**Kick-off: arc welding robot**

Fabrication shops that weld long frames by hand are short of welders. They want a floor-mounted, six-axis industrial robot arm for MIG/MAG welding that carries its own wire supply.

**Targets**
- Payload 10 kg, centre of mass up to 120 mm ahead of the tool face and 120 mm off its axis.
- Reach 2010 mm, base axis to wrist centre.
- Speed at least 160°/s on the three main axes and 340°/s on the three wrist axes.
- Repeatability ±0.1 mm.
- Fixtures stand all round the robot, so there may be no dead sector.
- Mass up to 300 kg, with feeder and spool holder but without wire.
- Supply: 400 V three-phase, 5 kW. The controller is a separate cabinet.
- Welding hall: spatter, grinding dust, three shifts.

**It must fit**
- Existing plinths: M16 bolts on 350 × 300 and 270 × 340 mm, and two 12 mm dowels 150 mm ahead of the base axis, 143 mm to each side.
- Tools to ISO 9409-1-50-4-M6.
- A 15 kg S300 wire spool (ISO 544) and a 4.8 kg wire feeder, both riding on the robot.
- A torch cable up to 40 mm thick. It must not wrap round the arm when the torch is rolled.

**Volume and cost**
- 300 a year.
- Works cost up to €16,000 without the controller.

**Us**
We are a machine builder with a small-batch shop and a fitting hall. Tooling that needs thousands of parts to pay back is out. Our deburring drum takes nothing longer than 300 mm.

The designer's answer:

**1. What the load asks of each axis**

The worst static case is the arm stretched out level with the payload at its limit. I estimate the links at 37 kg (lower arm), 35 kg (elbow with feeder), 20 kg (forearm) and 5 kg (wrist).

- J2: 9.81 × (37×0.35 + 35×0.81 + 20×1.63 + 5×1.90 + 10×2.13) ≈ 1030 N m.
- J3: 9.81 × (35×0.05 + 20×0.87 + 5×1.14 + 10×1.37) ≈ 380 N m.
- J4 and J5: the payload sits √(247² + 120²) = 275 mm from the wrist centre, so 27 N m, or 30 with the wrist.
- J6: 98 N × 0.12 m = 12 N m.
- J1 carries inertia, about 180 kg m² at full stretch.

| Axis | Needs, N m | Rated, N m | Motor × ratio, N m | Speed | Motor speed |
|---|---|---|---|---|---|
| J1 | inertia | 980 | 11.5 × 128.6 = 1479 | 190°/s | 4070 rpm |
| J2 | 1030 | 1180 | 11.5 × 120 = 1380 | 180°/s | 3600 rpm |
| J3 | 380 | 412 | 4.8 × 104 = 499 | 190°/s | 3290 rpm |
| J4 | 30 | 62 | 1.27 × 60.5 = 77 | 380°/s | 3830 rpm |
| J5 | 30 | 34 | 0.64 × 80 = 51 | 380°/s | 5070 rpm |
| J6 | 12 | 16 | 0.64 × 50 = 32 | 600°/s | 5000 rpm |

J1 at rated torque gives 980/180 ≈ 5.4 rad/s². The large motors run to 4500 rpm and the small ones to 6000.

**2. An elbow that leaves the torch cable a straight way**

The torch cable runs along the forearm's own roll axis, so rolling the forearm twists it but does not wrap it. If J3 and J4 crossed, the J3 motor and reducer would block that line. I raise J4 by 200 mm. The J3 drum (radius 81) and the J4 barrel (radius 78) then clear each other by 41 mm in height, and a ribbed strut joins them.

The links are 150 mm forward, 762 up, 200 up and 1080 out. Reach is 150 + 762 + √(1080² + 200²) = 2010 mm. A lower arm of a round 760 mm would leave it 2 mm short.

**3. Where the wire rides**

The feeder sits behind the elbow with its outlet on the J4 axis, so wire and torch cable enter the forearm straight. It stands on insulating plates and bushes.

The spool goes on the turret. At the elbow its 15.7 kg would add 15.7 × 9.81 × 0.76 = 117 N m to J2, most of the 150 N m left there.

**4. All-round turning with cables inside**

- J1 uses a hollow cycloidal reducer. Its motor stands 108 mm off the axis and drives it by an 84:24 gear pair. A solid reducer would push the loom outside, where it would wrap.
- The harness rises through a steel liner of 60 mm bore. A loose coil on the base floor, about 1.1 m between clamps, takes up ±185° (bending life to be tested).
- More than one full turn allows no fixed stop. Two M12 threads on the connector box take a stop block where a cell needs one.
- The reducer's main bearings take the tilting moment, about 1180 N m. That puts 4 × 1180/(9 × 0.14) = 3.7 kN on the most loaded of nine M12 screws.

**5. J2 and J3: both cases in the lower arm**

Both use solid cycloidal reducers with their cases bolted to the lower arm from behind. The J2 carrier and motor stand on the turret, those of J3 on the elbow. The arm's outer face stays free of reducer screws. Buffers on the arm meet cast lugs 2° or more beyond each end of travel.

**6. J4: a hole of 50 mm for 30 N m**

A hollow reducer like J1's has the bore, but weighs 15.5 kg and is 250 mm across. The cost aim and J2's margin both speak against it. Instead, a bought 25:1 right-angle planetary gearbox turns a 31-tooth pinion on a 75-tooth ring gear, which is hollow. A bolted crossed roller bearing carries the forearm.

The price is play. The mesh gives 0.05/56.25 rad = 3 arcmin and the gearbox 4 × 31/75 = 1.7. Fitters therefore choose each pinion in the built elbow, for 0.02 mm of play at the tightest place. That still misses ±0.1 mm, so a split, sprung pinion must take up the mesh and leave only the gearbox's 1.7 arcmin, 0.15 mm at a torch tip 300 mm off the axis but the whole 0.2 at 400 mm. The torch's length has to be settled, and the pinion's spring, its tooth width and a way to hold its halves in line as it goes in have to be worked out.

A printed liner keeps 50 mm clear for the torch cable. The four wrist cables lie in open slots in its two collars.

**7. A narrow fork with its motors behind**

A J5 motor on the wrist axis would reach at least 70 + 110 = 180 mm from the middle, against 112 at the covers now. Motors behind the elbow would need shafts through the forearm, where the torch cable runs. So two 200 W motors lie across the fork above the cable way and drive by toothed belts under the side covers.

- J5 has a strain wave unit of size 20.
- J6 has a cross shaft, a mitre pair and a unit of size 17.

**8. Iron below, aluminium above**

The base is cast iron, and the turret and lower arm are ductile iron. It is stiff, and of these three only the lower arm loads J2, with an eighth of the moment there. From the elbow outward everything cast is A356, because that mass loads J2. At its waist the forearm tube is 118 × 90 mm with a 6 mm wall. Taken as an ellipse, it sees at most about 26 MPa, when rolled by 90°, if J3's whole 1030 N m peak acts there.

**9. Keeping spatter out and grease in**

- The covers of the elbow, the fork and the connector box sit on machined or sheet faces with 1 mm NBR squeezed to 0.8.
- The outside cable loops at J2 and J3 wear sleeves and are clamped at both ends.
- J1 to J3, the J4 gears and the mitre gears each have a grease inlet and an outlet or vent.

**Making it, 300 sets a year**
- Base, links, wrist body, fork covers and side cover: sand-cast, then machined. Patterns are cheap enough at this volume; permanent moulds are not. Most bosses carry 1.2° of draft, and most machined faces 3 mm of stock.
- Gears: 16MnCr5, hobbed, case-hardened, ground where fit or play asks for it.
- Wrist shafts: 42CrMo4, turned and ground. Bearing housings: turned 6061 or C45. J1 liner, wrist nose and tool flange: turned from C45, 6061 and stainless 303.
- Lids, plates, brackets, gaskets and feeder insulators: laser-cut, and bent where needed. Small steel ones are tumbled; the spool arm and the 380 mm base floor are too long for the drum, so their edges are brushed.
- J4 liner: nylon powder printing, which gives slots and collars without a mould.
- Spool covers: vacuum-formed ABS with 4° draft.
- Bought: motors with brakes and multi-turn encoders, reducers, gearbox, mitre gears, belts, pulleys, bearings, seals, feeder, spool hub.

**Putting it together**
1. Build wheel and bearing into the J1 reducer, bolt it under the turret, and set both on the base. Fit the liner, the harness coil and the floor plate, then the J1 motor.
2. Bolt both reducer cases to the lower arm, and the arm to the turret. Fit the J2 motor with its input gear and fill with grease.
3. Hang the elbow on J3 and fit its motor.
4. Fit ring gear, J4 bearing and forearm tube, then liner and gearbox. Choose the pinion, close the rear covers, fit the J4 motor and close the side cover.
5. Bolt on the fork. Build wrist, shafts and reducers between its beams.
6. Fit wrist motors and belts. Tension the belts by sliding the motor plates, then close the covers.
7. Fit connectors, battery board, feeder and spool holder. Set zeros by gauge pins.

For service, the J4 motor comes off without disturbing mesh or grease. The encoder battery sits on its own lid.

**Check against the brief**

| Target | Verdict |
|---|---|
| 10 kg at 120/120 mm | Not shown: J3 needs 380 of 412 N m standing still, on estimated masses without the torch cable. These must be worked out, and the forearm lightened if J3 falls short. Acceleration with this load is to be tested |
| Reach 2010 mm | Met: 2010 mm |
| 160 and 340°/s | Met: lowest 180 and 380°/s |
| ±0.1 mm | Missed on paper, and the whole arm is to be tested: J4's remaining play of about 3 arcmin is 0.25 mm at a torch tip 300 mm off its axis, where ±0.1 allows 0.2 |
| No dead sector | Met: ±185° |
| 300 kg | Met: about 270 kg, estimated |
| 400 V, 5 kW | 400 V met. 5 kW to be tested: the motors' ratings add up to 8.3 kW, but they do not all peak together. Lifting the stretched arm at full speed takes 1030 × 3.14 + 380 × 3.32 = 4.5 kW before losses, so the draw over a welding cycle has to be worked out and the drives limited to 5 kW |
| Plinth, tool face, spool, feeder | Met: 18 mm holes at 350 × 300 and 270 × 340 mm, 12 mm dowel holes at 150 and ±143 mm; four M6 on a 50 mm circle, 31.5 mm pilot; 51 mm spool hub; feeder on four M6 |
| 40 mm torch cable | Fits: 50 mm bore. No wrapping: met when J4 rolls the torch; missed when J6 does, because the cable passes outside the wrist. A hollow wrist would cure it only with a wider tool face, because the cable does not pass the 31.5 mm pilot of the one asked for; it is also a new design and loads J3. Question to the buyer: may J6 keep to half a turn each way instead, which lays the cable half round the wrist at most? |
| Spatter, dust, three shifts | Not shown: seals and cable sleeves are to be tested in spatter and dust, and the life of reducers, gears and belts worked out for three shifts |
| 300 a year, no long-run tooling, 300 mm drum | Tooling met: sand patterns and a forming tool, no dies. Drum met: the two longer steel sheet parts are brushed. Volume not shown: machining and fitting hours have to be worked out |
| €16,000 | Not costed; sand castings, the J4 gear pair and shared motor types serve it. Quotes and shop hours must be added up before release |

**Weak spots still open**
- The torch cable leaves the forearm under the fork and passes outside the wrist, exposed. It needs a spatter sleeve there, and its wrapping by J6 waits for the buyer's answer.
- J1 has no stop of its own. This cannot stay: a runaway arm could strike someone and tear its 400 V cables. A trailing stop, pushed round by the turret, must end the travel just past ±185° and so save the cables; its strength has to be worked out for full stretch and speed. The arm still reaches all round, so the cell must keep people out with a fence and interlocked gates.
- Small voids may remain in the arm's cable tunnel, behind the elbow's cover flange and in the tube wall. First castings will be sectioned there; if voids show, the risers or walls must change.

**An arm that can overrun, and two missed targets**

The model that follows has none of these changes yet. It may not be released until J1 has its stop and J4 its new pinion, and until the buyer has agreed to half turns of J6, or to a wider tool face on a hollow wrist.

design.py (build123d, millimetres) builds the pieces and their assembly, and ends with product, the parts list, where each made piece names the folder of its shop programs. Its other words: bodies: what moves as one, the first standing still; joins: how the copies of a body hold; joints: a tree, each at 0 in the pose drawn; couples: gears, screws, belts and cables; cables: drawn only; order: each copy with the way it comes from, and how far; show: about six seconds of the product at work; stands: false if it is held, hung or bolted down; mounted: what a wall, door or bench holds; yearly: how many are made in a year; spec: the ratings, loads, sizes and flows of such a product; drives: what moves each axis; tools: tool points with their payload. Part 1 of 6:

FILE: design.py
"""Six-axis arc welding robot, 10 kg payload, 2010 mm reach, with wire feeder and spool holder."""

import math
from bisect import bisect
from functools import cache
from itertools import accumulate
from typing import NamedTuple

from build123d import *


# Outlines are lists of corners (u, v, radius), or of circles (u, v, radius; negative where hollow) that the outline
# wraps anticlockwise. Seen along X, (u, v) is (y, z); along Y it is (x, z); along Z it is (x, y).

# ---------------------------------------------------------------- axes
J2_X, J2_Z = 150, 510  # shoulder, from the J1 axis and the floor
ARM = 762  # J2 to J3
RISE = 200  # J3 to the J4 axis
FORE = 1080  # J3 to the wrist centre, along J4
HAND = 127  # wrist centre to the tool face
DROOP = 13
DRAFT = 1.2
STOCK = 3  # on the machined faces of castings
LEAD = 0.5  # lead-in of seats and spigots
EDGE_BREAK = 0.3  # on cut edges that a hand meets, where the piece is too large for the tumbler
# Where a machined face of a large casting runs out into the cast skin, its edge is broken by as much with a hand tool, before painting.
BURIED = 0.1  # the toes of a cast fillet lie this far inside the faces that it joins
SEAL_LEAD = (2, 6)  # radial and axial; the cone that opens a large lip seal, DIN 3760
RING_LEAD = (0.8, 30)  # radial size and angle of the cone that leads an O-ring into its bore
AXIS = (0, 0)


def polar(radius, angle, about=AXIS):
    return about[0] + radius * math.cos(math.radians(angle)), about[1] + radius * math.sin(math.radians(angle))


def bolt_circle(d, count, first=0, about=AXIS):
    return [polar(d / 2, first + 360 * k / count, about) for k in range(count)]


def four(u, v, about=AXIS):
    return [(about[0] + a * u, about[1] + b * v) for a, b in ((1, 1), (-1, 1), (-1, -1), (1, -1))]


def oblong(about, half_u, half_v, radius=0):
    return [(u, v, radius) for u, v in four(half_u, half_v, about)]


def both_sides(half):
    return half + [(u, -v, r) for u, v, r in half[::-1]]


class Wrap(list):
    """Circles (u, v, radius) that an outline wraps anticlockwise."""


# ---------------------------------------------------------------- base: origin on J1, at the floor
PLATE_TOP, PLATE_RELIEF = 25, 4
PLATE_HALF = [(-197, -135, 6), (-189, -179, 8), (-80, -199, 40), (80, -199, 40), (193, -174, 14), (209, -60, 40)]
FOOT_FROM = (82, 90)  # a foot is the part of the plate beyond this x and y
FLOOR_BOLT_D, FLOOR_BOLTS = 18, [(175, 150), (135, 170)]  # M16, in each foot
FLOOR_DOWEL_D, FLOOR_DOWEL = 12, (150, 143)
PLATE_NOTCH = ((209, 0), 5, 6.5)  # it marks the robot's front: place, diameter at the foot and at the top
DRUM_D, DRUM_TOP = 372, 181
BUTTRESS = [(-198, PLATE_TOP - 1), (198, PLATE_TOP - 1), (142, 140), (-142, 140)]
BUTTRESS_DIAGONAL, BUTTRESS_LEAN = 190, 5
BROW = [(20, 181, 207, 117), (75, 180, 205, 115), (122, 173, 198, 113), (160, 158, 186, 110)]  # z, x of corners, x of ridge, half width
BOX_HALF, BOX_TOP, BOX_FOOT, BOX_LEAN = 113, 152, (-336, 10), 24  # connector box; its back leans forward from the foot

# ---------------------------------------------------------------- turret: origin on J1, at the floor
SKIRT = [(0, 184), (190, 184), (190, 193), (222, 193), (222, 208, 6), (196, 216, 20), (0, 216)]  # radius, z
TUB_R, TUB_TOP, TUB_FLAT, TUB_END = 221, 300, -150, 20
MARK_LUG = (205, 224, 13, 176, 196)  # x, x, half width, z, z
HOOD = [(-40, 212, 0), (58, 212, 0), (67, 256, 21), (89, 264, 16), (96, 301, 16), (-10, 330, 10), (-20, 290, 0), (-40, 290, 0)]
TUB_NOTCH = [(-78, 312, 0), (-52, 289, 20), (-20, 289, 14), (-13, 312, 0)]
HEAD_R, HEAD_FACE, HEAD_FLAT = 123, -108, 388  # ring round J2, its face, and the flat under it
COLUMN_NEAR, COLUMN_FAR, COLUMN_EDGE = -75, 40, 7
COLUMN = [(-173, 162, 0), (195, 162, 0), (295, 296, -100), (J2_X, J2_Z, HEAD_R)]  # rear slope, front wall, hollow neck, ring
COLUMN_BACK = [(-52, 640), (20, 500), (COLUMN_FAR, 400)]  # the ribs grow deeper toward the foot: y, z
POST_NEAR, POST_EDGE = -98, 42  # the rounded front corner of the column
POST_RAMP = [(118, -72, 0), (134, -76, 14), (148, -96, 16), (172, -101, 0), (300, -101, 0), (300, 50, 0), (118, 50, 0)]
WEB_RIB = [(112, 200, 9), (131, 200, 9), (131, 312, 9), (112, 312, 9)]
WEB_RIDGE = (328, 3, 12, 7), (20, 60, 160)  # z, half height of its crest and of its foot, height; x where it begins, is full, and ends
FOOTPRINT, FOOT_BLEND = [(-140, -149.8, 4), (58.5, -149.8, 4), (58.5, -74.8, 10), (150, -74.8, 10), (150, -97.6, 3), (194.8, -97.6, 41.5), (194.8, 38.5, 4), (-140, 38.5, 4)], 8  # tub, hood and column on the skirt
TERRACE = [(0, 212), (172, 212), (142, 225, 40), (0, 225)]  # the skirt is raised between the hood and the post: radius, z
WEB_PAD = [(-116, 280, 0), (-44, 280, 0), (-44, 330, 6), (-88, 330, 0)]
STOP_RING, STOP_LUGS, STOP_LUG, STOP_FACE = (160, 176), (209, 260), (146, 180, 14), -122  # radii; angles; radii and half width; y
STOP_GUSSET = [(112, 342, 0), (172, 350, 5), (172, 372, 5), (106, 372, 0)]
# Three M12 threads take DIN 580 eyebolts, which come out again once the robot stands. It is slung with J2 at -50 and J3 at 85, and then its weight hangs between them.
LIFTING_THREAD, LIFTING_BOSS_D = (12, 22), 34
RIM_BOSS = ((-180, 100), 210, 310)  # place, foot, top
LIFTING_BOSSES = [RIM_BOSS, ((-150, -105), 210, 280), ((J2_X, -66), 604, 638)]  # in the tub and on the ring
SPOOL_PAD, SPOOL_PAD_Y = [(-80, 222, 6), (10, 222, 6), (10, 296, 6), (-80, 296, 6)], 226

# ---------------------------------------------------------------- lower arm: origin on J2
HUB2_R, HUB2_FACE, HUB2_BACK = 115, -190, -112
HUB3_R, HUB3_FACE, HUB3_BACK = 86, -170, -98
ARM_TOP = (0, ARM)
WAIST_MID, WAIST_HALF, WAIST_FACE, WAIST_BACK, ARM_PARTING = -11, 66, -205, -135, -148
ARM_OUTLINE = [(0, 0, HUB2_R), (WAIST_MID + WAIST_HALF + 700, 310, -700), (WAIST_MID + WAIST_HALF + 700, 540, -700),
               (0, ARM, HUB3_R), (WAIST_MID - WAIST_HALF - 900, 620, -900), (WAIST_MID - WAIST_HALF - 900, 300, -900)]
ARM_CROWN = [(HUB2_FACE, 72, 400), (WAIST_FACE, 190, 500), (WAIST_FACE, 565, 400), (HUB3_FACE, 748, 200)]
ARM_EDGE = 15
LOW_RECESS = [(-76, 60, 0), (76, 60, 0), (40, 189, 44), (-58, 189, 44)]
HIGH_RECESS = [(-68, 772, 0), (-66, 618, 56), (50, 618, 56), (71, 772, 0)]
LOW_WINDOW = [(-50, 117, 12), (44, 117, 12), (32, 181, 34), (-50, 181, 34)]
HIGH_WINDOW = [(-47, 641, 7), (-10, 641, 7), (-6, 668, 7), (-47, 679, 7)]
WINDOW_RIB, WINDOW_RIBS = (-28, 4, 14), [(126, 200), (630, 690)]  # x, half thickness, height; z, z behind each window
GUIDE_Z, GUIDE_HALF, GUIDE_SHOULDER, GUIDE_FACE = 342, 85, -222, -257  # cast-on tunnel for the welding cable
GUIDE_PAD, GUIDE_BORE, GUIDE_HOLES = (39, 62, 16), (41, -246), 19
CLIP_PADS, CLIP_PAD, CLIP_HOLES = (246, 439), (41, 14), 28

# ---------------------------------------------------------------- elbow: origin on J3
ELBOW_DRUM_R, ELBOW_FACE, ELBOW_NEAR, ELBOW_FAR = 81, -94, -60, 32
COLLAR, COLLAR_Y = [(0, 0, 0), (99, -20, 0), (104, 91, 92), (-77, 91, 4), (-77, 0, 0)], (-68, 6)
COLLAR_PAD = [(-66, -58, 6), (0, -58, 6), (0, -4, 6), (-66, -4, 6)], 100
ELBOW_LUGS, ELBOW_LUG = (0, 54), (78, 97, 12)
STRUT_ANGLE, STRUT_OUT, STRUT_THICK, STRUT_SPAN, STRUT_FOOT = 45, 87, 17, (-45, 285), -79
STRUT_WEB = [(30, -60, 0), (51, -60, 0), (245, 134, 0), (245, 140, 0), (98, 140, 0), (74, 76, 25), (30, 76, 0)]  # its lower edge lies in the middle of the flange
STRUT_WEB_Y, STRUT_BLEND, CROTCH_BLEND = (-30, -13), 10, 6
STRUT_BOSS = [(92, 78, 6), (158, 60, 6), (154, 84, 8), (117, 118, 8), (97, 118, 6)], -46
BARREL_R, BARREL_REAR, BARREL_FRONT = 78, 90, 256
BARREL_PADS, BARREL_PAD = (121, 190), (25, 20, 81)  # x of each; half length, half width, top
BAY_FLANGE, BAY_FLANGE_Y = [(61, 106, 39), (238, 106, 52), (238, 275, 52), (61, 275, 39)], -76
DOME = [(62, 107, 38), (234, 107, 50), (234, 274, 50), (62, 274, 38)]  # the side cover at its joint
DOME_TOP = -132
DOME_ROWS = [(BAY_FLANGE_Y, 0, 0), (-96, 1, 5), (-114, 4, 13), (-126, 12, 24), (DOME_TOP, 30, 44)]  # y, inset all round, inset at the front
SPOUT_MOUTH, SPOUT_WAY = (72, -122, 102), (0.62, 0.26, 0.74)
SPOUT = [(0, 31), (14, 31), (30, 34), (52, 34), (66, 16)]  # distance from the mouth, radius

# ---------------------------------------------------------------- forearm tube and fork: origin on J4, above J3
TUBE_ROOT, TUBE_FLANGE, TUBE_END = 258, 288, 700
TUBE_ROWS = [(280, -77, 77, 52, 2.5), (340, -77, 77, 50, 2.5), (394, -60, 77, 46, 2.6), (436, -48, 77, 45, 2.7), (480, -43, 77, 45, 2.8),
             (563, -41, 77, 45, 2.8), (612, -42, 77, 46, 2.8), (646, -51, 77, 53, 2.5), (671, -66, 77, 66, 2.2), (688, -77, 77, 77, 2)]  # x, z, z, half width, fullness
TUBE_RAIL = [(10, -37, 0), (61, -35, 4), (61, 20, 4), (49, 22, 2), (48, 43, 9), (30, 46, 0)], (284, 676)  # the rail under the pad, and the shoulder above it
TUBE_PAD = [(329, -40, 32), (661, -40, 32), (661, 25, 32), (329, 25, 32)], 66
PAD_BEVEL = (378, 3)  # behind this x the pad falls away, by so much
TUBE_BLEND = [(62, 291, 30), (44, 305, 0)]  # the flange flows into the tube: radius, x
WRIST_HUB_R, FORK_INNER, FORK_JOINT, COVER_FACE = 57, 52, 86, 112
BEAM = [(717, -8, 8), (752, 0, 15), (806, -36, -42), (836, -144, -150), (FORE, 0, WRIST_HUB_R), (838, -101, 200), (763, 45, 54)]
ARCH = [(TUBE_END - 5, -90, 0), (703, -90, 0), (775, -14, 160), (862, 7, 0), (862, 90, 0), (TUBE_END - 5, 90, 0)]
FORK_PADS = [(930, 84), (920, -16)]  # x and z of the cable clip pads on each beam
COVER_SCREWS = [(714, 33), (755, 93), (854, 93), (955, 75), (1050, 58), (1130, -13), (1027, -38), (924, -7), (824, 11), (739, -10)]
COVER_BEVEL = (748, 1050, 8, 5)  # the face falls away behind and ahead of these x, by so much

# ---------------------------------------------------------------- wrist: origin at the wrist centre, X along J6
WRIST_HALF, WRIST_R, WRIST_FRONT, WRIST_CHAMFER = 50, 51, 78, 11
NOSE_D, NOSE_FACE = 97, 89
FLANGE_D, FLANGE_BACK = 63, 113  # ISO 9409-1-50-4-M6

# ---------------------------------------------------------------- feeder (elbow frame) and spool holder (turret frame)
THIN, MEDIUM, THICK, STAY_THICK = 3, 4, 5, 6  # sheet
BEND = 1.5  # inner radius of a bend, in thicknesses
SHELF_Z, SHELF_NEAR, SHELF_FAR, SHELF_X = 122, -42, 50, (-240, -68)
SHELF_FLANGE = [(-240, 87), (-214, 62), (-133, 62), (-110, 87), (-110, 109), (-68, 109)]
SHELF_SCREWS = [(-198, 81), (-173, 70), (-147, 81)]
STAY = [(-211, 96, 3), (-211, 42, 3), (-156, -10, 3), (-98, -10, 3), (-98, 60, 3), (-128, 60, 0), (-128, 96, 3)]
SPOOL_AT, SPOOL_COVER_R, SPOOL_COVER_DEPTH, SPOOL_COVER_EDGE = (-183, 395), 163, 62, 22
SPOOL_ARM = [(-336, 472), (-84, 226), (6, 226), (6, 292), (-232, 514)]
SPOOL_TOP, SPOOL_LIP, SPOOL_LIP_CORNER = 580, 100, 25

# ---------------------------------------------------------------- bought drives
CAP_SCREWS = {3: (0.5, 5.5, 2.5, 3.4), 4: (0.7, 7, 3, 4.5), 5: (0.8, 8.5, 4, 5.5), 6: (1, 10, 5, 6.6), 8: (1.25, 13, 6, 9), 10: (1.5, 16, 8, 11), 12: (1.75, 18, 10, 13.5)}  # pitch, head, key, clearance hole
SLIP = 0.03  # a spigot is this much under its bore
WIDE_SLIP, WIDEST_BORED = 0.1, 100  # and this much in wider bores, which are finished with the end mill
SNUG = 0.01  # a motor's shaft is this much under the bore of its gear
TIGHT, EASY = 0.01, 0.02  # a bearing's turning ring is pressed on by the first; its other ring slides in by the second
PIN_TIGHT = 0.02  # a diamond pin's shank in its reamed hole, H7/r6
PIN_COLLAR, PIN_RECESS = (1, 0.8), (1.5, 1)  # its collar, and the recess in which the joint traps it: so much wider than the pin; thickness, depth
DIAMOND_LAND, DIAMOND_FLANK = 0.2, 30  # its two lands, as a part of its diameter; the angle of its four flats
RUN = 0.05  # gap between the fixed and moving parts of a bought unit
CORD, RING_DEPTH = 2.5, 2  # an O-ring is squeezed 20% in its recess
RING_ROOM, OPEN_RING_ROOM = 6.6, 4.6  # the recess is this much wider than the ring's bore: round a spigot, and where its wall alone holds the ring
CASE_RING, MOTOR_RING, LINER_RING, FACE_RING, J3_RING = 200, 110, 70, 112, 57  # bores of the O-rings
FLANGE_RING, J6_RING, SLEEVE_RING, WRIST_RING, RING_GROOVE = 54, 48, 40, 42, 3.15  # the same, and the width of a groove
PORT_D, PORT_PITCH, PORT_THREAD, PORT_PLUG = 10, 1, 11, 8  # grease ports for DIN 906 M10 x 1 plugs
GREASE_WAY_D, PORT_ACCESS_D = 8, 12.5
ZERO_HOLE = (4, 8)  # diameter, depth; each axis has a reamed pair, one in each link, that the mastering gauge enters at its zero
GASKET, GASKET_GAP, GASKET_EAR = 1, 0.8, 12


def pilot(bore, close=False):
    """close: it centres a gear in its mesh."""
    return bore - (SLIP if close or bore <= WIDEST_BORED else WIDE_SLIP)


class Clip(NamedTuple):
    """A harness clamp: the middle of its loop lies so far beside its screw."""
    reach: float
    bore: float
    loop: float


class Ring(NamedTuple):
    """A circle of screws."""
    d: float
    count: int
    size: int
    first: float = 0

    def spots(self, about=AXIS):
        return [polar(self.d / 2, self.first + 360 * k / self.count, about) for k in range(self.count)]


class Dowel(NamedTuple):
    """A diamond pin that clocks a bolted joint, which its pilot centres."""
    d: int
    length: int
    at: tuple

    def spot(self, about=AXIS):
        return about[0] + self.at[0], about[1] + self.at[1]


class Motor(NamedTuple):
    """Servomotor with brake and encoder: the flange's face is z = 0, the shaft points along +Z."""
    square: float
    flange: float
    body: float
    cap: tuple  # diameter, length
    spigot: tuple  # diameter, height
    shaft: tuple  # diameter, length
    key: tuple  # width, height over the shaft, length
    bolts: Ring


class Keyed(NamedTuple):
    """A shaft's end with a DIN 6885 key."""
    shaft: tuple  # diameter, length
    key: tuple  # width, height over the shaft, length


class Reducer(NamedTuple):
    """Case, output and input of a reducer: the output's face is z = 0, the unit lies along +Z."""
    body: tuple  # diameter, from, to
    flange: tuple
    case_bolts: Ring
    output: tuple  # diameter, length
    output_bolts: Ring
    thread: float  # depth of the output's tapped holes
    input: tuple  # diameter, from, to
    bore: float
    output_pin: Dowel
    case_pin: Dowel = None
    ways: float = 0  # circle of the three openings that let grease through the carrier
    lid: tuple = ()  # diameter, length and wall of the lid that holds the grease outlet


MOTOR_3KW = Motor(130, 12, 144, (90, 56), (110, 6), (22, 55), (6, 2.5, 38), Ring(145, 4, 8, 45))
MOTOR_1K5 = MOTOR_3KW._replace(body=120, cap=(90, 40))
MOTOR_200W = Motor(60, 7, 92, (54, 18), (50, 3), (14, 30), (5, 2, 20), Ring(70, 4, 5, 45))
MOTOR_400W = MOTOR_200W._replace(body=96)
J1 = Reducer((199, 9, 72), (250, 32, 54), Ring(233, 12, 10, 15), (176, 68), Ring(140, 9, 12), 22, (88, 44, 70), 72,
             Dowel(8, 20, polar(70, 20)), Dowel(8, 20, (116.5, 0)), 100)
J2 = Reducer((186, 8, 73), (221, 30, 50), Ring(204, 12, 8, 15), (160, 70), Ring(136, 12, 10), 18, (35, -28, 85), 22,
             Dowel(8, 20, polar(68, 15)), Dowel(8, 20, (0, 102)), 80, (176, 16, 2.5))
J3 = Reducer((124, 6, 58), (159, 24, 40), Ring(144, 12, 6, 15), (104, 56), Ring(82, 9, 10), 18, (35, -105, 50), 22,
             Dowel(6, 16, polar(41, 20)), Dowel(6, 16, (0, 72)), 48, (116, 16, 2.5))
J5 = Reducer((74, 6, 32), (93, 32, 40), Ring(82, 6, 5, 30), (54, 35), Ring(30, 6, 5, 30), 11, (40, 16, 30), 10, Dowel(4, 12, (15, 0)), Dowel(4, 12, (41, 0)))
J6 = Reducer((60, 24, 40), (73, 4, 24), Ring(66.5, 16, 3, 11.25), (44, 38), Ring(22, 6, 4, 30), 10, (34, 20, 38), 8, Dowel(3, 8, (11, 0)))
LID_PORT = 7.5  # the outlet, from the lid's joint
J6_SEAMS, SEAM = (9, 16), 0.5  # where the rings of the J6 case meet
WAVE_SCREW, WAVE_WASHER, WAVE_ROOM = (4, 10), (12, 4.3, 1), (14, 6)  # they clamp a wave generator on its shaft; their room in the cup
# At J2 and J3 the motor stands on the carrier and the case turns, so these ratios are one less than the catalogue's.
J1_RATIO, J2_RATIO, J3_RATIO, J4_RATIO, J5_RATIO, J6_RATIO = 36.75, 120, 104, 25, 80, 50
INPUT_SEAL, LINER_SEAL, J4_SEAL, SHAFT_SEAL = (35, 52, 7), (70, 90, 10), (75, 95, 10), (15, 26, 5)  # shaft, bore, width
SMALL_BEARING, BELT_BEARING = (12, 24, 6, 15.8), (12, 28, 8, 17.1)  # bore, outside, width, inner ring
FORK_BEARING, WHEEL_BEARING = (40, 62, 12, 50), (80, 100, 10, 87)
CIRCLIP, CIRCLIP_GROOVE = (1.75, 4.4, 6, 5.6), (37.5, 1.85)  # DIN 471, 40: thickness, back, lugs, gap; diameter, width
SEAT_WASHER = (20, 10.5, 2)  # ISO 7089 M10
BIG_PLUG, SMALL_PLUG = (23, 1, 8, 27, 22, 30), (12, 1, 5, 15, 16, 13)  # thread, pitch, its length, body diameter, height, reach of the outlet
BRAKE_SHARE, MOTOR_GROOVES = 0.28, (24, 33)  # of a motor's body; along each side of the large ones
TERMINAL_BOX, TERMINAL_Z, ENCODER_BOSS = [(20, 90), (17, 96)], -58, 52  # half width and top of each step
SHAFT_TAP, DRAW_GRIP, SHAFT_IN = (6, 19), 34, 46  # in the large motors' shafts; of the screw that draws an input gear on; of the shaft in that gear
DRAW_SEAL = (10, 6.2, 1)  # DIN 7603 A, under that screw's head; it keeps the grease out of the gear's bore
CLIP, WIDE_CLIP, CLIP_BAND, CLIP_BOSS_D = Clip(23, 25, 30.6), Clip(27, 35, 41), (2.2, 15), 24  # each closes on its bundle
BEARING_GAP = 0.5  # between the rings of a bearing

# ---------------------------------------------------------------- J1: levels in z
BASE_ROOM_D, BASE_WALL, DECK_UNDER, DECK_TOP, DECK_BOSS = 344, 10, 98, 114, 198
DRAIN_D = 6.6  # the iron castings are screwed to the mill's table through their drain holes
BASE_DRAINS, TUB_DRAINS = bolt_circle(280, 4, 45), [polar(160, a) for a in (0, 135, 180, 225)]
# The harness leaves its clamp along the drum's wall and lies on the floor plate in a loose coil, before it rises through J1.
COIL_R, COIL_FROM, COIL_TO, BASE_CLIP_Z = 147, 240, 435, 52  # radius; angles of the clamp and of where the coil turns inward
BASE_CLIP, BASE_EARTH, BASE_EARTH_Z = polar(COIL_R - WIDE_CLIP.reach, COIL_FROM), (-120, 70), 75
BASE_FLOOR_D, BASE_FLOOR_Z, BASE_FLOOR_SCREWS = 380, 9, Ring(364, 8, 4, 22.5)
RISER_CLIP, RISER_CLIP_Y = (WIDE_CLIP.reach, 360), -WIDE_CLIP.loop / 2
J1_STOP_HOLES, J1_STOP_BOSS = [(-208, 16), (-208, -16)], (26, 126)  # M12, for the block that limits J1 where a cell needs it (ISO 10218-1); diameter, z
J1_FACE, J1_PILOT = 118, 4
J1_SEAT = J1_FACE + J1.flange[2]
J1_LINER_D, J1_LINER_BORE, J1_LINER_TOP, J1_LINER_FLANGE, J1_LINER_BOLTS = 70, 60, 258, (98, 5), Ring(88, 3, 5)
J1_MODULE, J1_WHEEL_TEETH, J1_PINION_TEETH, J1_GEAR_Z, J1_GEAR_FACE = 2, 84, 24, 198, 16
J1_WHEEL_PILOT, J1_WHEEL_BOLTS, J1_WHEEL_FLANGE = 84, Ring(100, 6, 5), (112, 10)
J1_BEARING_Z, J1_CHAMBER_D, J1_PINION_HUB = 222, 182, (38, 40)
J1_END_ROOM = 0.5  # above the wheel's bearing, so that the case's screws never clamp it
J1_MOTOR_AT, J1_MOTOR_SEAT = (0, J1_MODULE * (J1_WHEEL_TEETH + J1_PINION_TEETH) / 2), 255
TURRET_WALL, TUB_WALL, TUB_FLOOR, GEAR_HOUSING, CENTRE_BOSS = 14, 11, 218, (208, 236), (118, 252)
J1_INLET, J1_OUTLET, J1_OUTLET_Z = polar(76, 170), 100, 106  # in the roof of the gear housing; angle and level of the way through the deck
J1_OUTLET_SINK, J1_OUTLET_RIB = 50, (11, 118)  # its plug lies so deep in the drum; half width and top of the rib that it runs in
J1_ZERO = (60, 170, 198)  # angle, z in the base, z in the turret
SKIRT_RELIEF = (284, 352, 200)  # diameters, z of its floor
RIB_CUT = [(-300, -30), (50, -30), (150, 45), (150, 300), (-300, 300)]  # the column's back stands open to the J1 motor
PANEL, PANEL_WINDOW, PANEL_SCREWS = (100, 64), (86, 48), four(72, 56) + [(0, 56), (0, -56)]
PANEL_PAD, PANEL_PROUD = (PANEL[0] + 1, PANEL[1] + 1, 7), 0.5  # half sizes and corner of the milled pad; its height
SOCKETS, SOCKET_FLANGE, SOCKET_HOLES, SOCKET_CUT, SOCKET_HEIGHT = (0, 62), (21.5, 46.5, 4), (16, 41.5), (17.5, 32.5), 27  # size 10B
EARTH_SCREW = (31, 0)
BOARD_AT, BOARD, BOARD_HOLES, BOARD_THICK, STANDOFF = (-57, 0), (27, 42), (22, 37), 1.6, (4.2, 12)
BOARD_HOLE_D, BOARD_OUTLET, CELL_X, CELL_HOLDER_HOLE = 3.2, (16, 0), -6, (6, 23.2, 2.6)
BATTERY_LID = both_sides([(-34, -50, 3), (-8, -50, 2), (-8, -63, 4), (8, -63, 4), (8, -50, 2), (32, -50, 3)])
BATTERY_WINDOW, BATTERY_SCREWS = (BOARD[0] + 1.5, BOARD[1] + 1.5), [(BOARD_AT[0], way * PANEL_SCREWS[0][1]) for way in (1, -1)]

# ---------------------------------------------------------------- J2 and J3: levels in y
J2_FACE = HUB2_BACK + J2.flange[2]
J2_MOTOR_SEAT, J2_BOSS_D, J2_SCREW_SEAT, J2_SEAL_Y = -25, 194, -37, -42
J2_RECESS, J2_CHAMBER = (227, -81), (106, -48)  # diameter, floor
J2_PORT_Y, J2_INLET, J2_INLET_RIB = -53, 135, (11, -42)  # angle round the axis; half width and top of the rib that leads the inlet out through the ring
J3_PORT_Y, J3_CHAMBER_D = -73, 44
REARWARD = 180  # the angle of the J3 inlet, of both outlets and of the zero holes
J2_ZERO, J3_ZERO = (-98, -122), (-130, -86)  # y in the inner link and in the outer one
ARM_DRAINS = [(-36, 132), (-36, 160), (-15, 648), (-13, 662)]  # in the back wall, behind the windows
J3_FACE, J3_SCREW_SEAT, J3_ROOM_D = -82, -66, 105
J3_HOLLOW, COLLAR_HOLLOW = (136, -52, 6), (-54, -6, 13)  # diameter, y, y; y, y, wall
J3_HUB_D, J3_HUB_FACE = 60, -58  # it holds the input seal clear of the grease ports
J3_SEAT = J3_FACE - J3.flange[2]
ARM_WALL, ARM_EARTH, ARM_EARTH_Y = 7, (WAIST_MID, 290), WAIST_BACK + 3
HARNESS_HOLES, HARNESS_HOLE_D = [(WAIST_MID, 238), (WAIST_MID, 338)], 44
GROMMET, GROMMET_SCREW = (37, 25, 17), 30  # half length, half width and height of its frame; half spacing
# The feeder sweeps a ring of 367 radius round J3, up to y = 50. The loom leaves the arm outside that ring, and an outrigger carries it across, so that both ends of its loop lie beyond the feeder.
OUTRIGGER_Z, OUTRIGGER_HALF, OUTRIGGER_FOOT, OUTRIGGER_END = 370, 30, 62, (-52, 78)  # its underside; half width; height of its foot; x and y of its clamp's screw
OUTRIGGER_SCREWS, OUTRIGGER_Y = [(way * 17, 40) for way in (1, -1)], WAIST_BACK + 3  # from the middle of its underside
J2_RANGE, J2_STOPS, DOG_END = (-105, 155), (-107, 162), -102  # the buffers on the arm's dog meet the turret's lugs at these angles, 4 degrees or more before the arm meets the turret
BUFFER_D, BUFFER_H, BUFFER_STUD, BUFFER_Y = 20, 15, (6, 18), -113
J3_RANGE, J3_STOPS = (-150, 85), (88, -153)  # the elbow's lugs meet the buffers of the second dog at these angles
J3_DOG, J3_DOG_Y, J3_BUFFER = (76, 86, 114), (-99, -70), (93, -81)  # radii of its root, its head and its back; y of its head; radius, y
TURRET_CLIP, TURRET_CLIP_Y = (5, 440), -18
FEEDER_LUG, STAY_SCREWS, ELBOW_CLIP = [(-124, -8, 8), (-70, -8, 0), (-70, 56, 0), (-124, 56, 8)], [(-110, 4), (-110, 44)], (-106, 24)
STAY_Y = SHELF_NEAR + MEDIUM + STAY_THICK
LUG_FAR, ELBOW_CLIP_Y, CLIP_SPACER = -7, 30, (16, 6.4, 30)

# ---------------------------------------------------------------- J4: levels in x
BARREL_ROOM_D, J4_CHAMBER_D = 128, 118
J4_CHAMBER_FLOOR, J4_HEAD_ROOM_D = 198.5, 100  # the gearbox's threads end blind behind this floor; the heads of the ring gear's screws run in its recess
J4_BEARING, J4_BEARING_X = (76, 108, 144), 232  # bore, inner ring, outside
J4_OUTER_BOLTS, J4_INNER_BOLTS, J4_SINK, J4_PIN = Ring(130, 8, 5, 22.5), Ring(86, 12, 5, 22.5), 6, Dowel(5, 40, polar(43, 37.5))
J4_MODULE, J4_GEAR_TEETH, J4_PINION_TEETH, J4_GEAR_X, J4_GEAR_FACE = 1.5, 75, 31, 200, 16
J4_WAY_D, J4_SPIGOT, J4_SEAL_HUB, J4_PINION_HUB = 68, 6, 23, (32, 7)
# The gearbox stands on its pilot and a dowel, the bearing on a close pilot. The centres are set in: the mesh has 0.05 of play, 3 arcmin.
# Pinions are sorted by the span of their teeth, and each is chosen in the built elbow, for 0.02 of play at the gear's tightest place.
J4_SET_IN = 0.1
J4_DRIVE_AT, J4_DRIVE_SEAT, J4_DRIVE_BOSS_D = (J4_MODULE * (J4_GEAR_TEETH + J4_PINION_TEETH) / 2 - J4_SET_IN, RISE), 184, 88
DRIVE_BAY, DRIVE_BAY_WALL, DRIVE_BAY_END = (46, 14), 10, 194  # half size and corner of the closed room round the gearbox
J4_SEAL_END = J4_DRIVE_SEAT + J4_SEAL[2]
J4_VENT, J4_ZERO = 55, (-45, 224, 272)  # angle; angle, x in the elbow, x in the tube
# The gearbox is a right-angle one of the 60 frame: two planetary stages behind a flange of its own, then a bevel stage and the motor's adapter.
GEARBOX_FLANGE, GEARBOX_PILOT, GEARBOX_BOLTS, GEARBOX_PIN = (70, 8), (52, 7), Ring(75, 4, 5, 45), Dowel(4, 12, (30, 16))  # square, thickness; diameter, height
GEARBOX_BODY, GEARBOX_NECK_D, GEARBOX_CORE_D, GEARBOX_SHAFT = (60, 104), 44, 30, Keyed((16, 33), (5, 2, 22))  # diameter, length
GEARBOX_INPUT, GEARBOX_ADAPTER = 132, (34, 55)  # the motor's axis, from the seat; the adapter's two faces, from the gearbox's axis
# The J4 liner turns with the forearm. Its two collars carry the wrist's cables in open slots, so that nothing slides on them in the bore.
# With its set screw and the rear cover off it comes out to the rear, and the leads pass the free bore with their plugs on.
J4_LINER, LINER_PLAY, LINER_COLLARS = (54, 2, 82, 299), 0.4, [(178, 192), (264, 284)]  # diameter, wall, x, x; of a printed fit; x, x of each
LINER_SCREW, LINER_SCREW_AT, LINER_POCKET, LINER_THREAD_R = (6, 20), (-22.5, 274), (6.3, 29), 50  # angle, x; diameter, radius of its floor
CABLE_LANES, CABLE_SLOT = (63, 81, 99, 117), 7.4
REAR_COVER_FLAT, REAR_LIP, COVER_SPLIT = -64, (-59, 100), 0.3  # y and x of the lip that completes the cover's seat; the two covers meet at the gearbox's axis
REAR_SCREWS = [polar(71, a, (0, RISE)) for a in (58, 132, 228, 302)] + [(70, RISE + way * 51) for way in (1, -1)]
GEARBOX_COVER_SCREWS = [(y, RISE + way * z) for y, z in ((89, 51), (128, 41)) for way in (1, -1)]
BAY_WINDOW, WRIST_CABLE_HOLE = [(102, 168, 10), (170, 168, 10), (170, 232, 10), (102, 232, 10)], ((120, 14), 32)
CABLE_SLEEVE, BUSH_GRIP = (RISE - 79, RISE - 62), 1.6  # z, z; rubber is this much over the cored hole that it is pushed into
SIDE_SCREWS, SIDE_SCREW_SEAT, COVER_WALL = [(113, 267), (155, 267), (216, 211), (216, 170), (150, 114), (69, 200)], -98, 4
SPOUT_PLUG = (1, 12, 3, 52)  # from the mouth, length, wall, the spout's throat; it comes out when a welding cable goes through

# ---------------------------------------------------------------- forearm
TUBE_WALL, FORK_PILOT, FORK_BACK, FORK_PIN = 6, (132, 3), 716, Dowel(6, 16, (38, 22))
TUBE_SHOULDER = TUBE_END - 0.3  # it stands clear of the fork, which seats on the spigot's face, where the screws are
TUBE_ENDS = (TUBE_ROOT - J4_SPIGOT - STOCK, TUBE_END + FORK_PILOT[1] + STOCK)  # as cast
TORCH_WAY, CABLE_WAY = ((0, -8), 56), ((0, 47), 32)
CABLE_BUSH, BUSH_PITCH, SMALL_POWER_D, SMALL_SIGNAL_D = (678, 690), 4.5, 7, 5  # x, x; half spacing of the four cables; the screened leads of the small motors
FORK_BOLTS = [(s * y, z) for y, z in ((24, 52), (38, -8), (26, -42)) for s in (1, -1)]
TUNNEL = [(-47, -64, 38), (47, -64, 38), (47, 19, 6), (-47, 19, 6)]
BAY_FLOOR, BAY_HALF, BAY_END, BAY_FRONT, BEAM_WEB, MOTOR_WALL = 23, 64, 878, 886, 58, 72
LID_MID, LID, LID_WINDOW, LID_SCREWS, LID_SEAT = (0, 57), (42, 31), (31, 18), (36, 25), (43.5, 45)
BELT_PITCH, BELT_WIDTH, PULLEY_TEETH, J5_BELT_TEETH, J6_BELT_TEETH = 5, 9, 20, 116, 144
WRIST_MOTOR_Z = 55
J5_SPAN, J6_SPAN = [(teeth - PULLEY_TEETH) * BELT_PITCH / 2 for teeth in (J5_BELT_TEETH, J6_BELT_TEETH)]
J5_MOTOR_AT, J6_MOTOR_AT = [(FORE - math.sqrt(span ** 2 - WRIST_MOTOR_Z ** 2), WRIST_MOTOR_Z) for span in (J5_SPAN, J6_SPAN)]
MOTOR_PLATE = both_sides([(-46, -21, 3), (-34, -31, 4), (34, -31, 4), (46, -21, 3)])
MOTOR_PLATE_SCREWS, MOTOR_TRAVEL, MOTOR_OPENING = (39, 15), 2, (33, 31.5)  # the key reaches each screw beside the belt
PULLEY_Y, PULLEY_HUB, PULLEY_FLANGE, PULLEY_FACE, PULLEY_BORE, PULLEY_SCREW = 84, (24, 6), (36, 1), 11, 10, 16.5
TEETH_FROM = 2 * PULLEY_FLANGE[1]  # a boss and a flange lie between the bearing and the teeth
PULLEY_END = PULLEY_Y + TEETH_FROM + PULLEY_FACE + PULLEY_HUB[1]
PULLEY_GROOVE, BELT_LAND, BELT_BACK, BELT_TOOTH = (2.16, 3.25), 0.57, 1.17, [(1.45, 0), (1.3, 1.1), (0.6, 1.9)]  # HTD 5M
COVER_SCREW_SEAT, NOTCH_D = 103, 8

# ---------------------------------------------------------------- wrist
J5_FACE, J5_SCREW_SEAT, WRIST_BORE = -30, -23, 44
J5_SEAT = J5_FACE - J5.flange[1]
MITRE_MODULE, MITRE_TEETH, MITRE_FACE, MITRE_BACK, MITRE_HUB, MITRE_BORE, MITRE_SCREW = 1.5, 20, 6, 22, 18, 10, 19.3
COLLAR_D, COLLAR_L, SHAFT_FLAT, SHAFT_FROM, SHAFT_RELIEF, BEARING_SHOULDER = SHAFT_SEAL[0], 2, 0.5, 11, 11.9, 21
BEARING_FROM, SEAL_ROOM = MITRE_BACK + COLLAR_L, SHAFT_SEAL[2] + 1
MITRE_KEY, PULLEY_KEY, KEY_LAND, KEY_CHAMFER = Keyed((MITRE_BORE, MITRE_BACK - SHAFT_FROM), (3, 1.2, 8)), Keyed((PULLEY_BORE, PULLEY_END - PULLEY_Y), (3, 1.2, 16)), 1.5, 0.2
# A spacer stands between the inner rings of each shaft. A wave spring behind the second outer ring draws the first one against its shoulder.
SPACER_BORE, SPRING_GAP, SPRING_PLAY, PRELOAD_SPRING = 12.1, 1.5, 0.3, (1.7, 2.5, 4)  # the spring: height as drawn, width of its strip, waves
PRELOADS = {SMALL_BEARING: (0.25, 2.5, 70), BELT_BEARING: (0.3, 2.8, 90)}  # thickness of the strip, free height, N; more than a wave generator's thrust
CARTRIDGE_FLANGE, CARTRIDGE_BOLTS, FORK_BEARING_Y, CARTRIDGE_RING_Y = (60, 5), Ring(52, 4, 4, 45), 62, 42
J5_HOUSING_FLANGE, J5_HOUSING_BOSS = 7, 36
J6_FACE = FLANGE_BACK
SLEEVE_END, SLEEVE_FLANGE, SLEEVE_RING_X = J6_FACE - J6.body[2], 4, 60
SLEEVE_ROOM = 0.15  # the sleeve ends short of the J6 case, which seats on the nose; the O-ring between them holds the sleeve on its shoulder
WRIST_INLET, WRIST_VENT, WRIST_PORT_DEPTH = (12, 12), (0, -10), 37  # from below, right under the mesh; on top, at the chamber's other end
J5_ZERO, J6_ZERO = polar(46, 15), (66, 120)  # J6: x in the wrist and in the flange
TOOL_PILOT, TOOL_BOLTS, TOOL_DOWEL, TOOL_HOLE = (31.5, 6), Ring(50, 4, 6, 45), 6, 10  # ISO 9409-1-50-4-M6; the pilot's depth is free above the screws
TOOL_SPIGOT = (14, 3)

# ---------------------------------------------------------------- feeder and spool
FEEDER_SCREWS = [(x, y) for x in (-180, -92) for y in (-14, 22)]
INSULATOR, INSULATING_BUSH = (16, 28, THIN), (8.8, 6, 22, 2)  # half sizes and thickness; diameter and length of shank and collar
BUSH_HOLE = 8  # a bush takes the clearance hole of this screw
FEEDER_WASHER, FEEDER_BUSH_Z = (18, 6.4, 1.6), SHELF_Z - MEDIUM  # ISO 7093 M6
FEEDER_Z = SHELF_Z + INSULATOR[2]
FEEDER_FRAME = [(-201, 143), (-193, 129), (-196, FEEDER_Z), (-148, FEEDER_Z), (-148, 132), (-113, 132), (-113, FEEDER_Z), (-76, FEEDER_Z), (-80, 130), (-80, 141),
                (-62, 174), (-62, 220), (-201, 220)], (-24, 32)
FEEDER_CASE = Wrap([(-191, 172, 28), (-157, 150, -7), (-120, 172, 29), (-94, 227, 3), (-221, 227, 3), (-221, 164, 4)]), (-45, 6)
FEEDER_CASE_SCREWS = [(-210, 225), (-159, 225), (-110, 225), (-94, 194), (-101, 150), (-146, 150), (-169, 150), (-214, 151), (-221, 194)]
FEEDER_EAR_D, FEEDER_RIBS, KNOB_FLUTES = 8, ((-78, -69), 3, 166), (8, 6)  # x of each, thickness, foot; count, diameter
FEEDER_KNOBS, FEEDER_KNOB = (-216, -70), [(21, 227, 234), (18, 234, 251), (25, 251, 287)]  # x of each; diameter, z, z
FEEDER_ROLLS, FEEDER_MOTOR = ((-173, -110), 215, 60), ((-12, 214), 100, -262, -236)
FEEDER_OUTLET, FEEDER_CLAMP = (24, 14, -18), (-32, 166, 220)  # diameter, bore, end; x, z, z
FEEDER_TIES, FEEDER_PIVOTS, FEEDER_PIN_D = [(-38, 226), (-38, 194)], [(-152, 236), (-131, 236)], 8  # bolts from the motor to the case; pins of the two pressure arms
FEEDER_FACE_HOLES, CLAMP_NUT = ([(-164, 205), (-156, 205)], 2.5), (13, 172, 180)  # places, diameter; key, z, z
FEEDER_SOCKET = (-140, 185)  # on its far side
SPOOL_PAD_MID = (-35, 259)
SPOOL_BOLTS = four(30, 21, SPOOL_PAD_MID)
SPOOL_COVER_WALL, SPOOL_COVER_DRAFT, SPOOL_COVER_HOLE, CONDUIT_HOLE = 3, 4, 30, (16, 16)
SPOOL_COVER_PLAY, SPOOL_RIM_GAP = 0.08, 1  # on the outer face, which the forming tool does not touch; between the halves
FOAM_WASHER, FOAM_SQUEEZED = (40, 3), 2  # one presses each half outward, against the arm and the knob
SPOOL_MID = SPOOL_COVER_PLAY + SPOOL_COVER_DEPTH + SPOOL_RIM_GAP / 2
SPOOL_STUD, SPOOL_STUD_FOOT = (16, 30, 2), (21, 7)  # thread, length, pitch; its weld collar, round which the arm is left bare for the spindle
SPOOL_NUT, SPOOL_NUT_THREAD = (50, 38, 30), 10
SPOOL, SPOOL_DRIVE = (300, 100, 52), (44.5, 10, 15)  # ISO 544 S300 spool; radius, diameter and depth of its driving hole
SPINDLE_D, SPINDLE_FLANGE, HUB_D, HUB_FLANGE_D, HUB_THREAD, HUB_NUT_D = 30, (40, 3), 51, 102, (48, 1.5), 72


# ================================================================ forms
def spot(axis, at, level):
    """The point whose coordinate along the axis is level, and whose other two are at."""
    point = list(at[:2])
    point.insert("XYZ".index(axis[-1]), level)
    return Vector(*point)


def turned_by(corners, angle, about=AXIS):
    c, s = math.cos(math.radians(angle)), math.sin(math.radians(angle))
    return [(about[0] + u * c - v * s, about[1] + u * s + v * c, *r) for u, v, *r in corners]


def wrap(corners, inset=0):
    """The circles of an outline, moved inward by inset."""
    if isinstance(corners, Wrap):
        return Wrap((u, v, r - inset) for u, v, r in corners)
    points = [(complex(c[0], c[1]), c[2] if len(c) > 2 else 0) for c in corners]
    if sum((a.conjugate() * b).imag for (a, _), (b, _) in zip(points, points[1:] + points[:1])) < 0:
        points.reverse()
    circles = Wrap()
    for (a, _), (b, r), (c, _) in zip(points[-1:] + points, points, points[1:] + points[:1]):
        come, go = (b - a) / abs(b - a), (c - b) / abs(c - b)
        side = math.copysign(1, (go / come).imag)
        r = side * max(r - side * inset, 0.5) if r else 0
        centre = b + 1j * (come + go) / (1 + (go / come).real) * (r + inset)
        circles.append((centre.real, centre.imag, r))
    return circles

def path(outline, inset=0):
    """For each circle of the outline: where the outline meets it, the middle of its arc, and where it leaves."""
    circles = [(complex(u, v), r) for u, v, r in wrap(outline, inset)]
    ways = [(b - a) / abs(b - a) * complex(math.sqrt(1 - (s := (q - r) / abs(b - a)) ** 2), -s) for (a, r), (b, q) in zip(circles, circles[1:] + circles[:1])]
    out = []
    for (c, r), come, go in zip(circles, ways[-1:] + ways, ways):
        turn = math.atan2((go / come).imag, (go / come).real)
        turn += math.copysign(2 * math.pi, r) if turn * r < 0 else 0
        out.append([(p.real, p.imag) for way in (come, come * complex(math.cos(turn / 2), math.sin(turn / 2)), go) for p in [c - 1j * r * way]])
    return out


def rim(axis, outline, level, inset=0):
    arcs, edges = [[spot(axis, p, level) for p in arc] for arc in path(outline, inset)], []
    for (a, m, b), (c, _, _) in zip(arcs, arcs[1:] + arcs[:1]):
        edges += [Edge.make_three_point_arc(a, m, b)] if (a - b).length > 1e-6 else []
        edges += [Edge.make_line(b, c)] if (b - c).length > 1e-6 else []
    return Wire(edges)


def edges_at(shape, axis, level):
    k = "XYZ".index(axis)
    return [e for e in shape.edges() if all(abs(tuple(e @ t)[k] - level) < 1e-3 for t in (0, 0.5, 1))]


def slab(axis, outline, start, end, draft=0, edge=0, inset=0):
    """The outline extruded from start to end; it narrows by the draft, and its last edge is rounded."""
    face, way = Face(rim(axis, outline, start, inset)), spot(axis, AXIS, end - start)
    face = face if face.normal_at().dot(way) > 0 else -face
    solid = Solid.extrude_taper(face, way, draft) if draft else Solid.extrude(face, way)
    return solid.fillet(edge, edges_at(solid, axis, end)) if edge else solid


def rod(axis, at, d, start, end, d_end=None, edge=0):
    """A cylinder, or a cone that ends at d_end."""
    plane = Plane(spot(axis, at, start), z_dir=spot(axis, AXIS, end - start))
    solid = Solid.make_cylinder(d / 2, abs(end - start), plane) if d_end is None else Solid.make_cone(d / 2, d_end / 2, abs(end - start), plane)
    return solid.fillet(edge, edges_at(solid, axis, end)) if edge else solid


def hub(axis, at, d, start, end, edge=0):
    """A round boss with draft."""
    return rod(axis, at, d, start, end, d - 2 * abs(end - start) * math.tan(math.radians(DRAFT)), edge)


def block(x, y, z):
    return Solid.make_box(x[1] - x[0], y[1] - y[0], z[1] - z[0], Plane((x[0], y[0], z[0])))


def spun(profile, axis="Z"):
    """A profile of (radius, level) revolved about the axis."""
    face = Face(rim("Y", [(p[1], p[0], *p[2:]) for p in profile] if axis == "X" else profile, 0))
    return Solid.revolve(face, 360, Axis.X if axis == "X" else Axis.Z)


def twin(shape):
    """The shape and its mirror image in the middle plane, as one."""
    return shape.fuse(shape.mirror(Plane.XZ)).clean()


def blended(shape, radius, chosen):
    """The shape with those edges rounded whose middles are chosen."""
    return shape.fillet(radius, [e for e in shape.edges() if chosen(e @ 0.5)])


def merged(a, b, radius, chosen=lambda p: True):
    """Two bodies as one, with a fillet where they meet."""
    both = (a + b).solid()
    return both.fillet(radius, [e for e in both.edges() if chosen(e @ 0.5) and all(body.shell().distance_to(e @ t) < 0.01 for body in (a, b) for t in (0.3, 0.7))])


def oval(x, z0, z1, half, fullness):
    """A section across X from z0 to z1, half wide on each side; fullness 2 is an ellipse. Both halves have draft along Y."""
    middle, high, edges = (z0 + z1) / 2, (z1 - z0) / 2, []
    lean = math.tan(math.radians(DRAFT)) * half
    for y in (half, -half):
        turns = [k * math.pi / 400 for k in range(401)]
        rise = [abs(math.sin(t)) ** (2 / fullness) if 0 < k < 400 else 0 for k, t in enumerate(turns)]
        fine = [Vector(x, y * r, middle + (high - lean * r) * math.copysign(abs(math.cos(t)) ** (2 / fullness), math.cos(t))) for t, r in zip(turns, rise)]
        run = [0, *accumulate((b - a).length for a, b in zip(fine, fine[1:]))]
        steps = [(bisect(run, s := run[-1] * k / 12) - 1, s) for k in range(1, 12)]
        points = [fine[0], *(fine[i] + (fine[i + 1] - fine[i]) * ((s - run[i]) / (run[i + 1] - run[i])) for i, s in steps), fine[-1]]
        ways = [Vector(0, way * y, -lean).normalized() * (run[-1] / 12) for way in (1, -1)]
        edges.append(Edge.make_spline(points, ways, parameters=list(range(13)), scale=False))
    return Wire(edges)


def evened(rows, count):
    """Rows at even steps of their first number, on curves that pass through the given ones and never overshoot them."""
    steps = [b[0] - a[0] for a, b in zip(rows, rows[1:])]
    rates = [[(v - u) / h for u, v in zip(a, b)] for a, b, h in zip(rows, rows[1:], steps)]
    slopes = [rates[0], *([2 * p * q / (p + q) if p * q > 0 else 0 for p, q in zip(a, b)] for a, b in zip(rates, rates[1:])), rates[-1]]
    out = []
    for i in range(count):
        s, k = i * sum(steps) / (count - 1), 0
        while k < len(steps) - 1 and s > steps[k]:
            s, k = s - steps[k], k + 1
        t, h = s / steps[k], steps[k]
        out.append([(1 + 2 * t) * (1 - t) ** 2 * a + t * (1 - t) ** 2 * h * p + t * t * (3 - 2 * t) * b + t * t * (t - 1) * h * q
                    for a, b, p, q in zip(rows[k], rows[k + 1], slopes[k], slopes[k + 1])])
    return out


# ================================================================ machined features
# side is where the tool comes from; top and floor are levels along that axis.
def sign(side):
    return 1 if side[0] == "+" else -1


class Seat(NamedTuple):
    """A round face, recess or bore. cored: the diameter that is open already; spigot: the diameter left standing; lead: size and angle of a fit's lead-in."""
    side: str
    at: tuple
    d: float
    top: float
    floor: float
    cored: float = 0
    spigot: float = 0
    fit: bool = False
    lead: tuple = (LEAD, 45)

    def solids(self):
        down, (wide, angle) = -sign(self.side), self.lead
        cut = rod(self.side, self.at, self.d, self.top, self.floor)
        if self.spigot:
            lead = rod(self.side, self.at, self.spigot - 2 * LEAD, self.top, self.top + down * LEAD, self.spigot)
            return [cut - lead - rod(self.side, self.at, self.spigot, self.top + down * LEAD, self.floor + down)]
        return [cut + rod(self.side, self.at, self.d + 2 * wide, self.top, self.top + down * wide / math.tan(math.radians(angle)), self.d) if self.fit else cut]


class Groove(NamedTuple):
    """The groove of an O-ring in a face; d is its outer wall."""
    side: str
    at: tuple
    d: float
    top: float
    floor: float

    def solids(self):
        return [rod(self.side, self.at, self.d, self.top, self.floor) - rod(self.side, self.at, self.d - 2 * RING_GROOVE, self.top, self.floor)]


class Flat(NamedTuple):
    """A face or pocket inside an outline. band: only so wide a strip along the outline holds metal."""
    side: str
    outline: list
    top: float
    floor: float
    band: float = 0

    def solids(self):
        return [slab(self.side[1], self.outline, self.top, self.floor)]


class Notches(NamedTuple):
    """Seats for screw heads that are open to the nearest edge of an outline."""
    side: str
    spots: list
    outline: list
    d: float
    top: float
    floor: float

    def runs(self):
        edge = rim("Z", self.outline, 0, -self.d)
        return [(at, tuple(edge.closest_points(Vertex(*at, 0))[0])[:2]) for at in self.spots]

    def solids(self):
        return [slab(self.side[1], Wrap([(*at, self.d / 2), (*out, self.d / 2)]), self.top, self.floor) for at, out in self.runs()]


class Holes(NamedTuple):
    """Drilled holes. thread: the depth of an ISO thread of size d; sink: diameter and floor of a counterbore."""
    side: str
    spots: list
    d: float
    top: float
    depth: float
    thread: float = 0
    sink: tuple = ()
    reamed: bool = False
    jig: bool = False

    def solids(self):
        form = hole(self.d, self.depth, self.thread, self.reamed, jig=self.jig)
        if self.sink:
            form += rod("Z", AXIS, self.sink[0], 0, -abs(self.sink[1] - self.top))
        return [facing(self.side, at, self.top) * form for at in self.spots]


def facing(side, at=AXIS, level=0, turn=0):
    """The place whose Z points to that side."""
    return Plane(spot(side, at, level), x_dir=(0, 1, 0) if side[1] == "X" else (1, 0, 0), z_dir=spot(side, AXIS, sign(side))).location * Rot(0, 0, turn)


def radial(axis, about, radius, angle, level):
    """The place on a rim round the axis whose Z points outward."""
    return Plane(spot(axis, polar(radius, angle, about), level), x_dir=spot(axis, AXIS, 1), z_dir=spot(axis, polar(1, angle), 0)).location


def tap_drill(size, pitch=None):
    return round(size - (pitch or CAP_SCREWS[size][0]) + 0.01, 1)


def hole(d, depth, thread=0, reamed=False, pitch=None, jig=False):
    """A hole from z = 0 downward that ends in the drill's point: 140 degrees on the machines, 118 in a jig."""
    r = (tap_drill(d, pitch) if thread else d - 0.2 * reamed) / 2
    wide = thread or (depth - (0 if jig else 1)) * reamed
    steps = [(d / 2, 0), (d / 2, -wide), (r, -wide)] if wide else [(r, 0)]
    return spun([(0, 0), *steps, *[(r, -depth)] * (wide < depth), (0, -depth - r * math.tan(math.radians(31 if jig else 20)))])


def tapped(side, spots, size, top, thread):
    return Holes(side, spots, size, top, thread + math.ceil(2 * CAP_SCREWS[size][0]), thread)


def dowelled(side, pin, top, about=AXIS, depth=None):
    return Holes(side, [pin.spot(about)], pin.d, top, depth or pin.length / 2 + 2, reamed=True)


def pin_recess(side, pin, top, about=AXIS):
    return Holes(side, [pin.spot(about)], pin.d + PIN_RECESS[0], top, PIN_RECESS[1])


def pin_seat(side, pin, top, about=AXIS, depth=None):
    """The hole that a diamond pin is pressed into, and the recess of its collar."""
    return [dowelled(side, pin, top, about, depth), pin_recess(side, pin, top, about)]


def ring_seat(side, at, bore, level, cored, room=RING_ROOM):
    """The recess of an O-ring in the face at that level."""
    return Seat(side, at, bore + room, level, level - sign(side) * RING_DEPTH, cored)


def clear(side, spots, size, top, depth, seat=None):
    """Clearance holes, counterbored down to seat."""
    return Holes(side, spots, CAP_SCREWS[size][3], top, depth, sink=() if seat is None else (CAP_SCREWS[size][1] + 1.5, seat))


def machine(cuts):
    """Takes the features out of the part that is being built: faces and seats in turn, then all holes."""
    for cut in cuts:
        if not isinstance(cut, Holes):
            add(cut.solids(), mode=Mode.SUBTRACT)
    if holes := [solid for cut in cuts if isinstance(cut, Holes) for solid in cut.solids()]:
        add(holes, mode=Mode.SUBTRACT)


class Turned(NamedTuple):
    """A turned blank along Z from start: its outside and its bore as steps of (diameter, end).
    cones: the lead-ins (radial, axial) of its first and last end, where they are more than a chamfer; grooves: (diameter, from, to) in its outside."""
    start: float
    outside: list
    inside: list = []
    cones: tuple = ((), ())
    grooves: list = []

    def line(self, inner=False):
        """The (radius, z) corners of the outside or the bore, each outer corner chamfered."""
        steps, way, points = self.inside if inner else self.outside, -1 if inner else 1, []
        beyond = 1000 * inner
        for (before, z0), (d, z1), (after, _) in zip([(beyond, self.start)] + steps, steps, steps[1:] + [(beyond, 0)]):
            (r0, c0), (r1, c1) = [cone if cone and not other else [min(LEAD, way * (d - other) / 2)] * 2 for other, cone in zip((before, after), self.cones)]
            points += [(d / 2 - way * r0, z0), (d / 2, z0 + c0)] if c0 > 0 else [(d / 2, z0)]
            points += [(d / 2, z1 - c1), (d / 2 - way * r1, z1)] if c1 > 0 else [(d / 2, z1)]
        return [p for p, q in zip(points, [None] + points) if q is None or math.dist(p, q) > 1e-6]

    def section(self):
        return self.line() + (self.line(True)[::-1] if self.inside else [(0, self.outside[-1][1]), (0, self.start)])


def lathe(blank):
    """Revolves the blank in the part that is being built."""
    with BuildSketch(Plane.XZ) as section:
        Polygon(*blank.section(), align=None)
        for d, start, end in blank.grooves:
            Polygon((d / 2, start), (d, start), (d, end), (d / 2, end), align=None, mode=Mode.SUBTRACT)
    revolve(section.sketch, Axis.Z)


def backlash(module):
    return 0.04 * module


def tooth_half(module, teeth, r):
    """Half the angle that an involute tooth takes at radius r."""
    involute = lambda a: math.tan(a) - a
    pitch, pressure = module * teeth / 2, math.radians(20)
    return (math.pi * module / 2 - backlash(module)) / (2 * pitch) + involute(pressure) - involute(math.acos(min(pitch * math.cos(pressure) / r, 1)))


def tooth_gaps(module, teeth, start, end):
    """The gaps of a spur gear; a tooth points along +X."""
    pitch = module * teeth / 2
    radii = [pitch + module * k for k in (-1.25, -0.8, -0.4, 0, 0.5, 1.05)]
    flanks = [[Vector(*polar(r, way * math.degrees(math.pi / teeth - tooth_half(module, teeth, r))), start) for r in radii] for way in (1, -1)]
    outside = Vector(radii[-1] + module, 0, start)
    gap = Face(Wire([*map(Edge.make_spline, flanks), Edge.make_line(flanks[0][0], flanks[1][0]), *(Edge.make_line(f[-1], outside) for f in flanks)]))
    gap = Solid.extrude(gap, (0, 0, end - start))
    return [Rot(0, 0, (k + 0.5) * 360 / teeth) * gap for k in range(teeth)]


def keyway(motor, start, end):
    return block((0, motor.shaft[0] / 2 + motor.key[1] + 0.3), (-motor.key[0] / 2, motor.key[0] / 2), (start, end))


# ================================================================ outer bodies of the castings
def box_outline(inset=0):
    (x, z), lean, floor, top = BOX_FOOT, math.radians(BOX_LEAN), PLATE_RELIEF + inset, BOX_TOP - inset
    back = lambda level: x + max(level - z, 0) * math.tan(lean) + inset / math.cos(lean)
    return [(back(floor), floor), (-120, floor), (-120, top), (back(top), top, 12)] + [BOX_FOOT] * (floor < z)
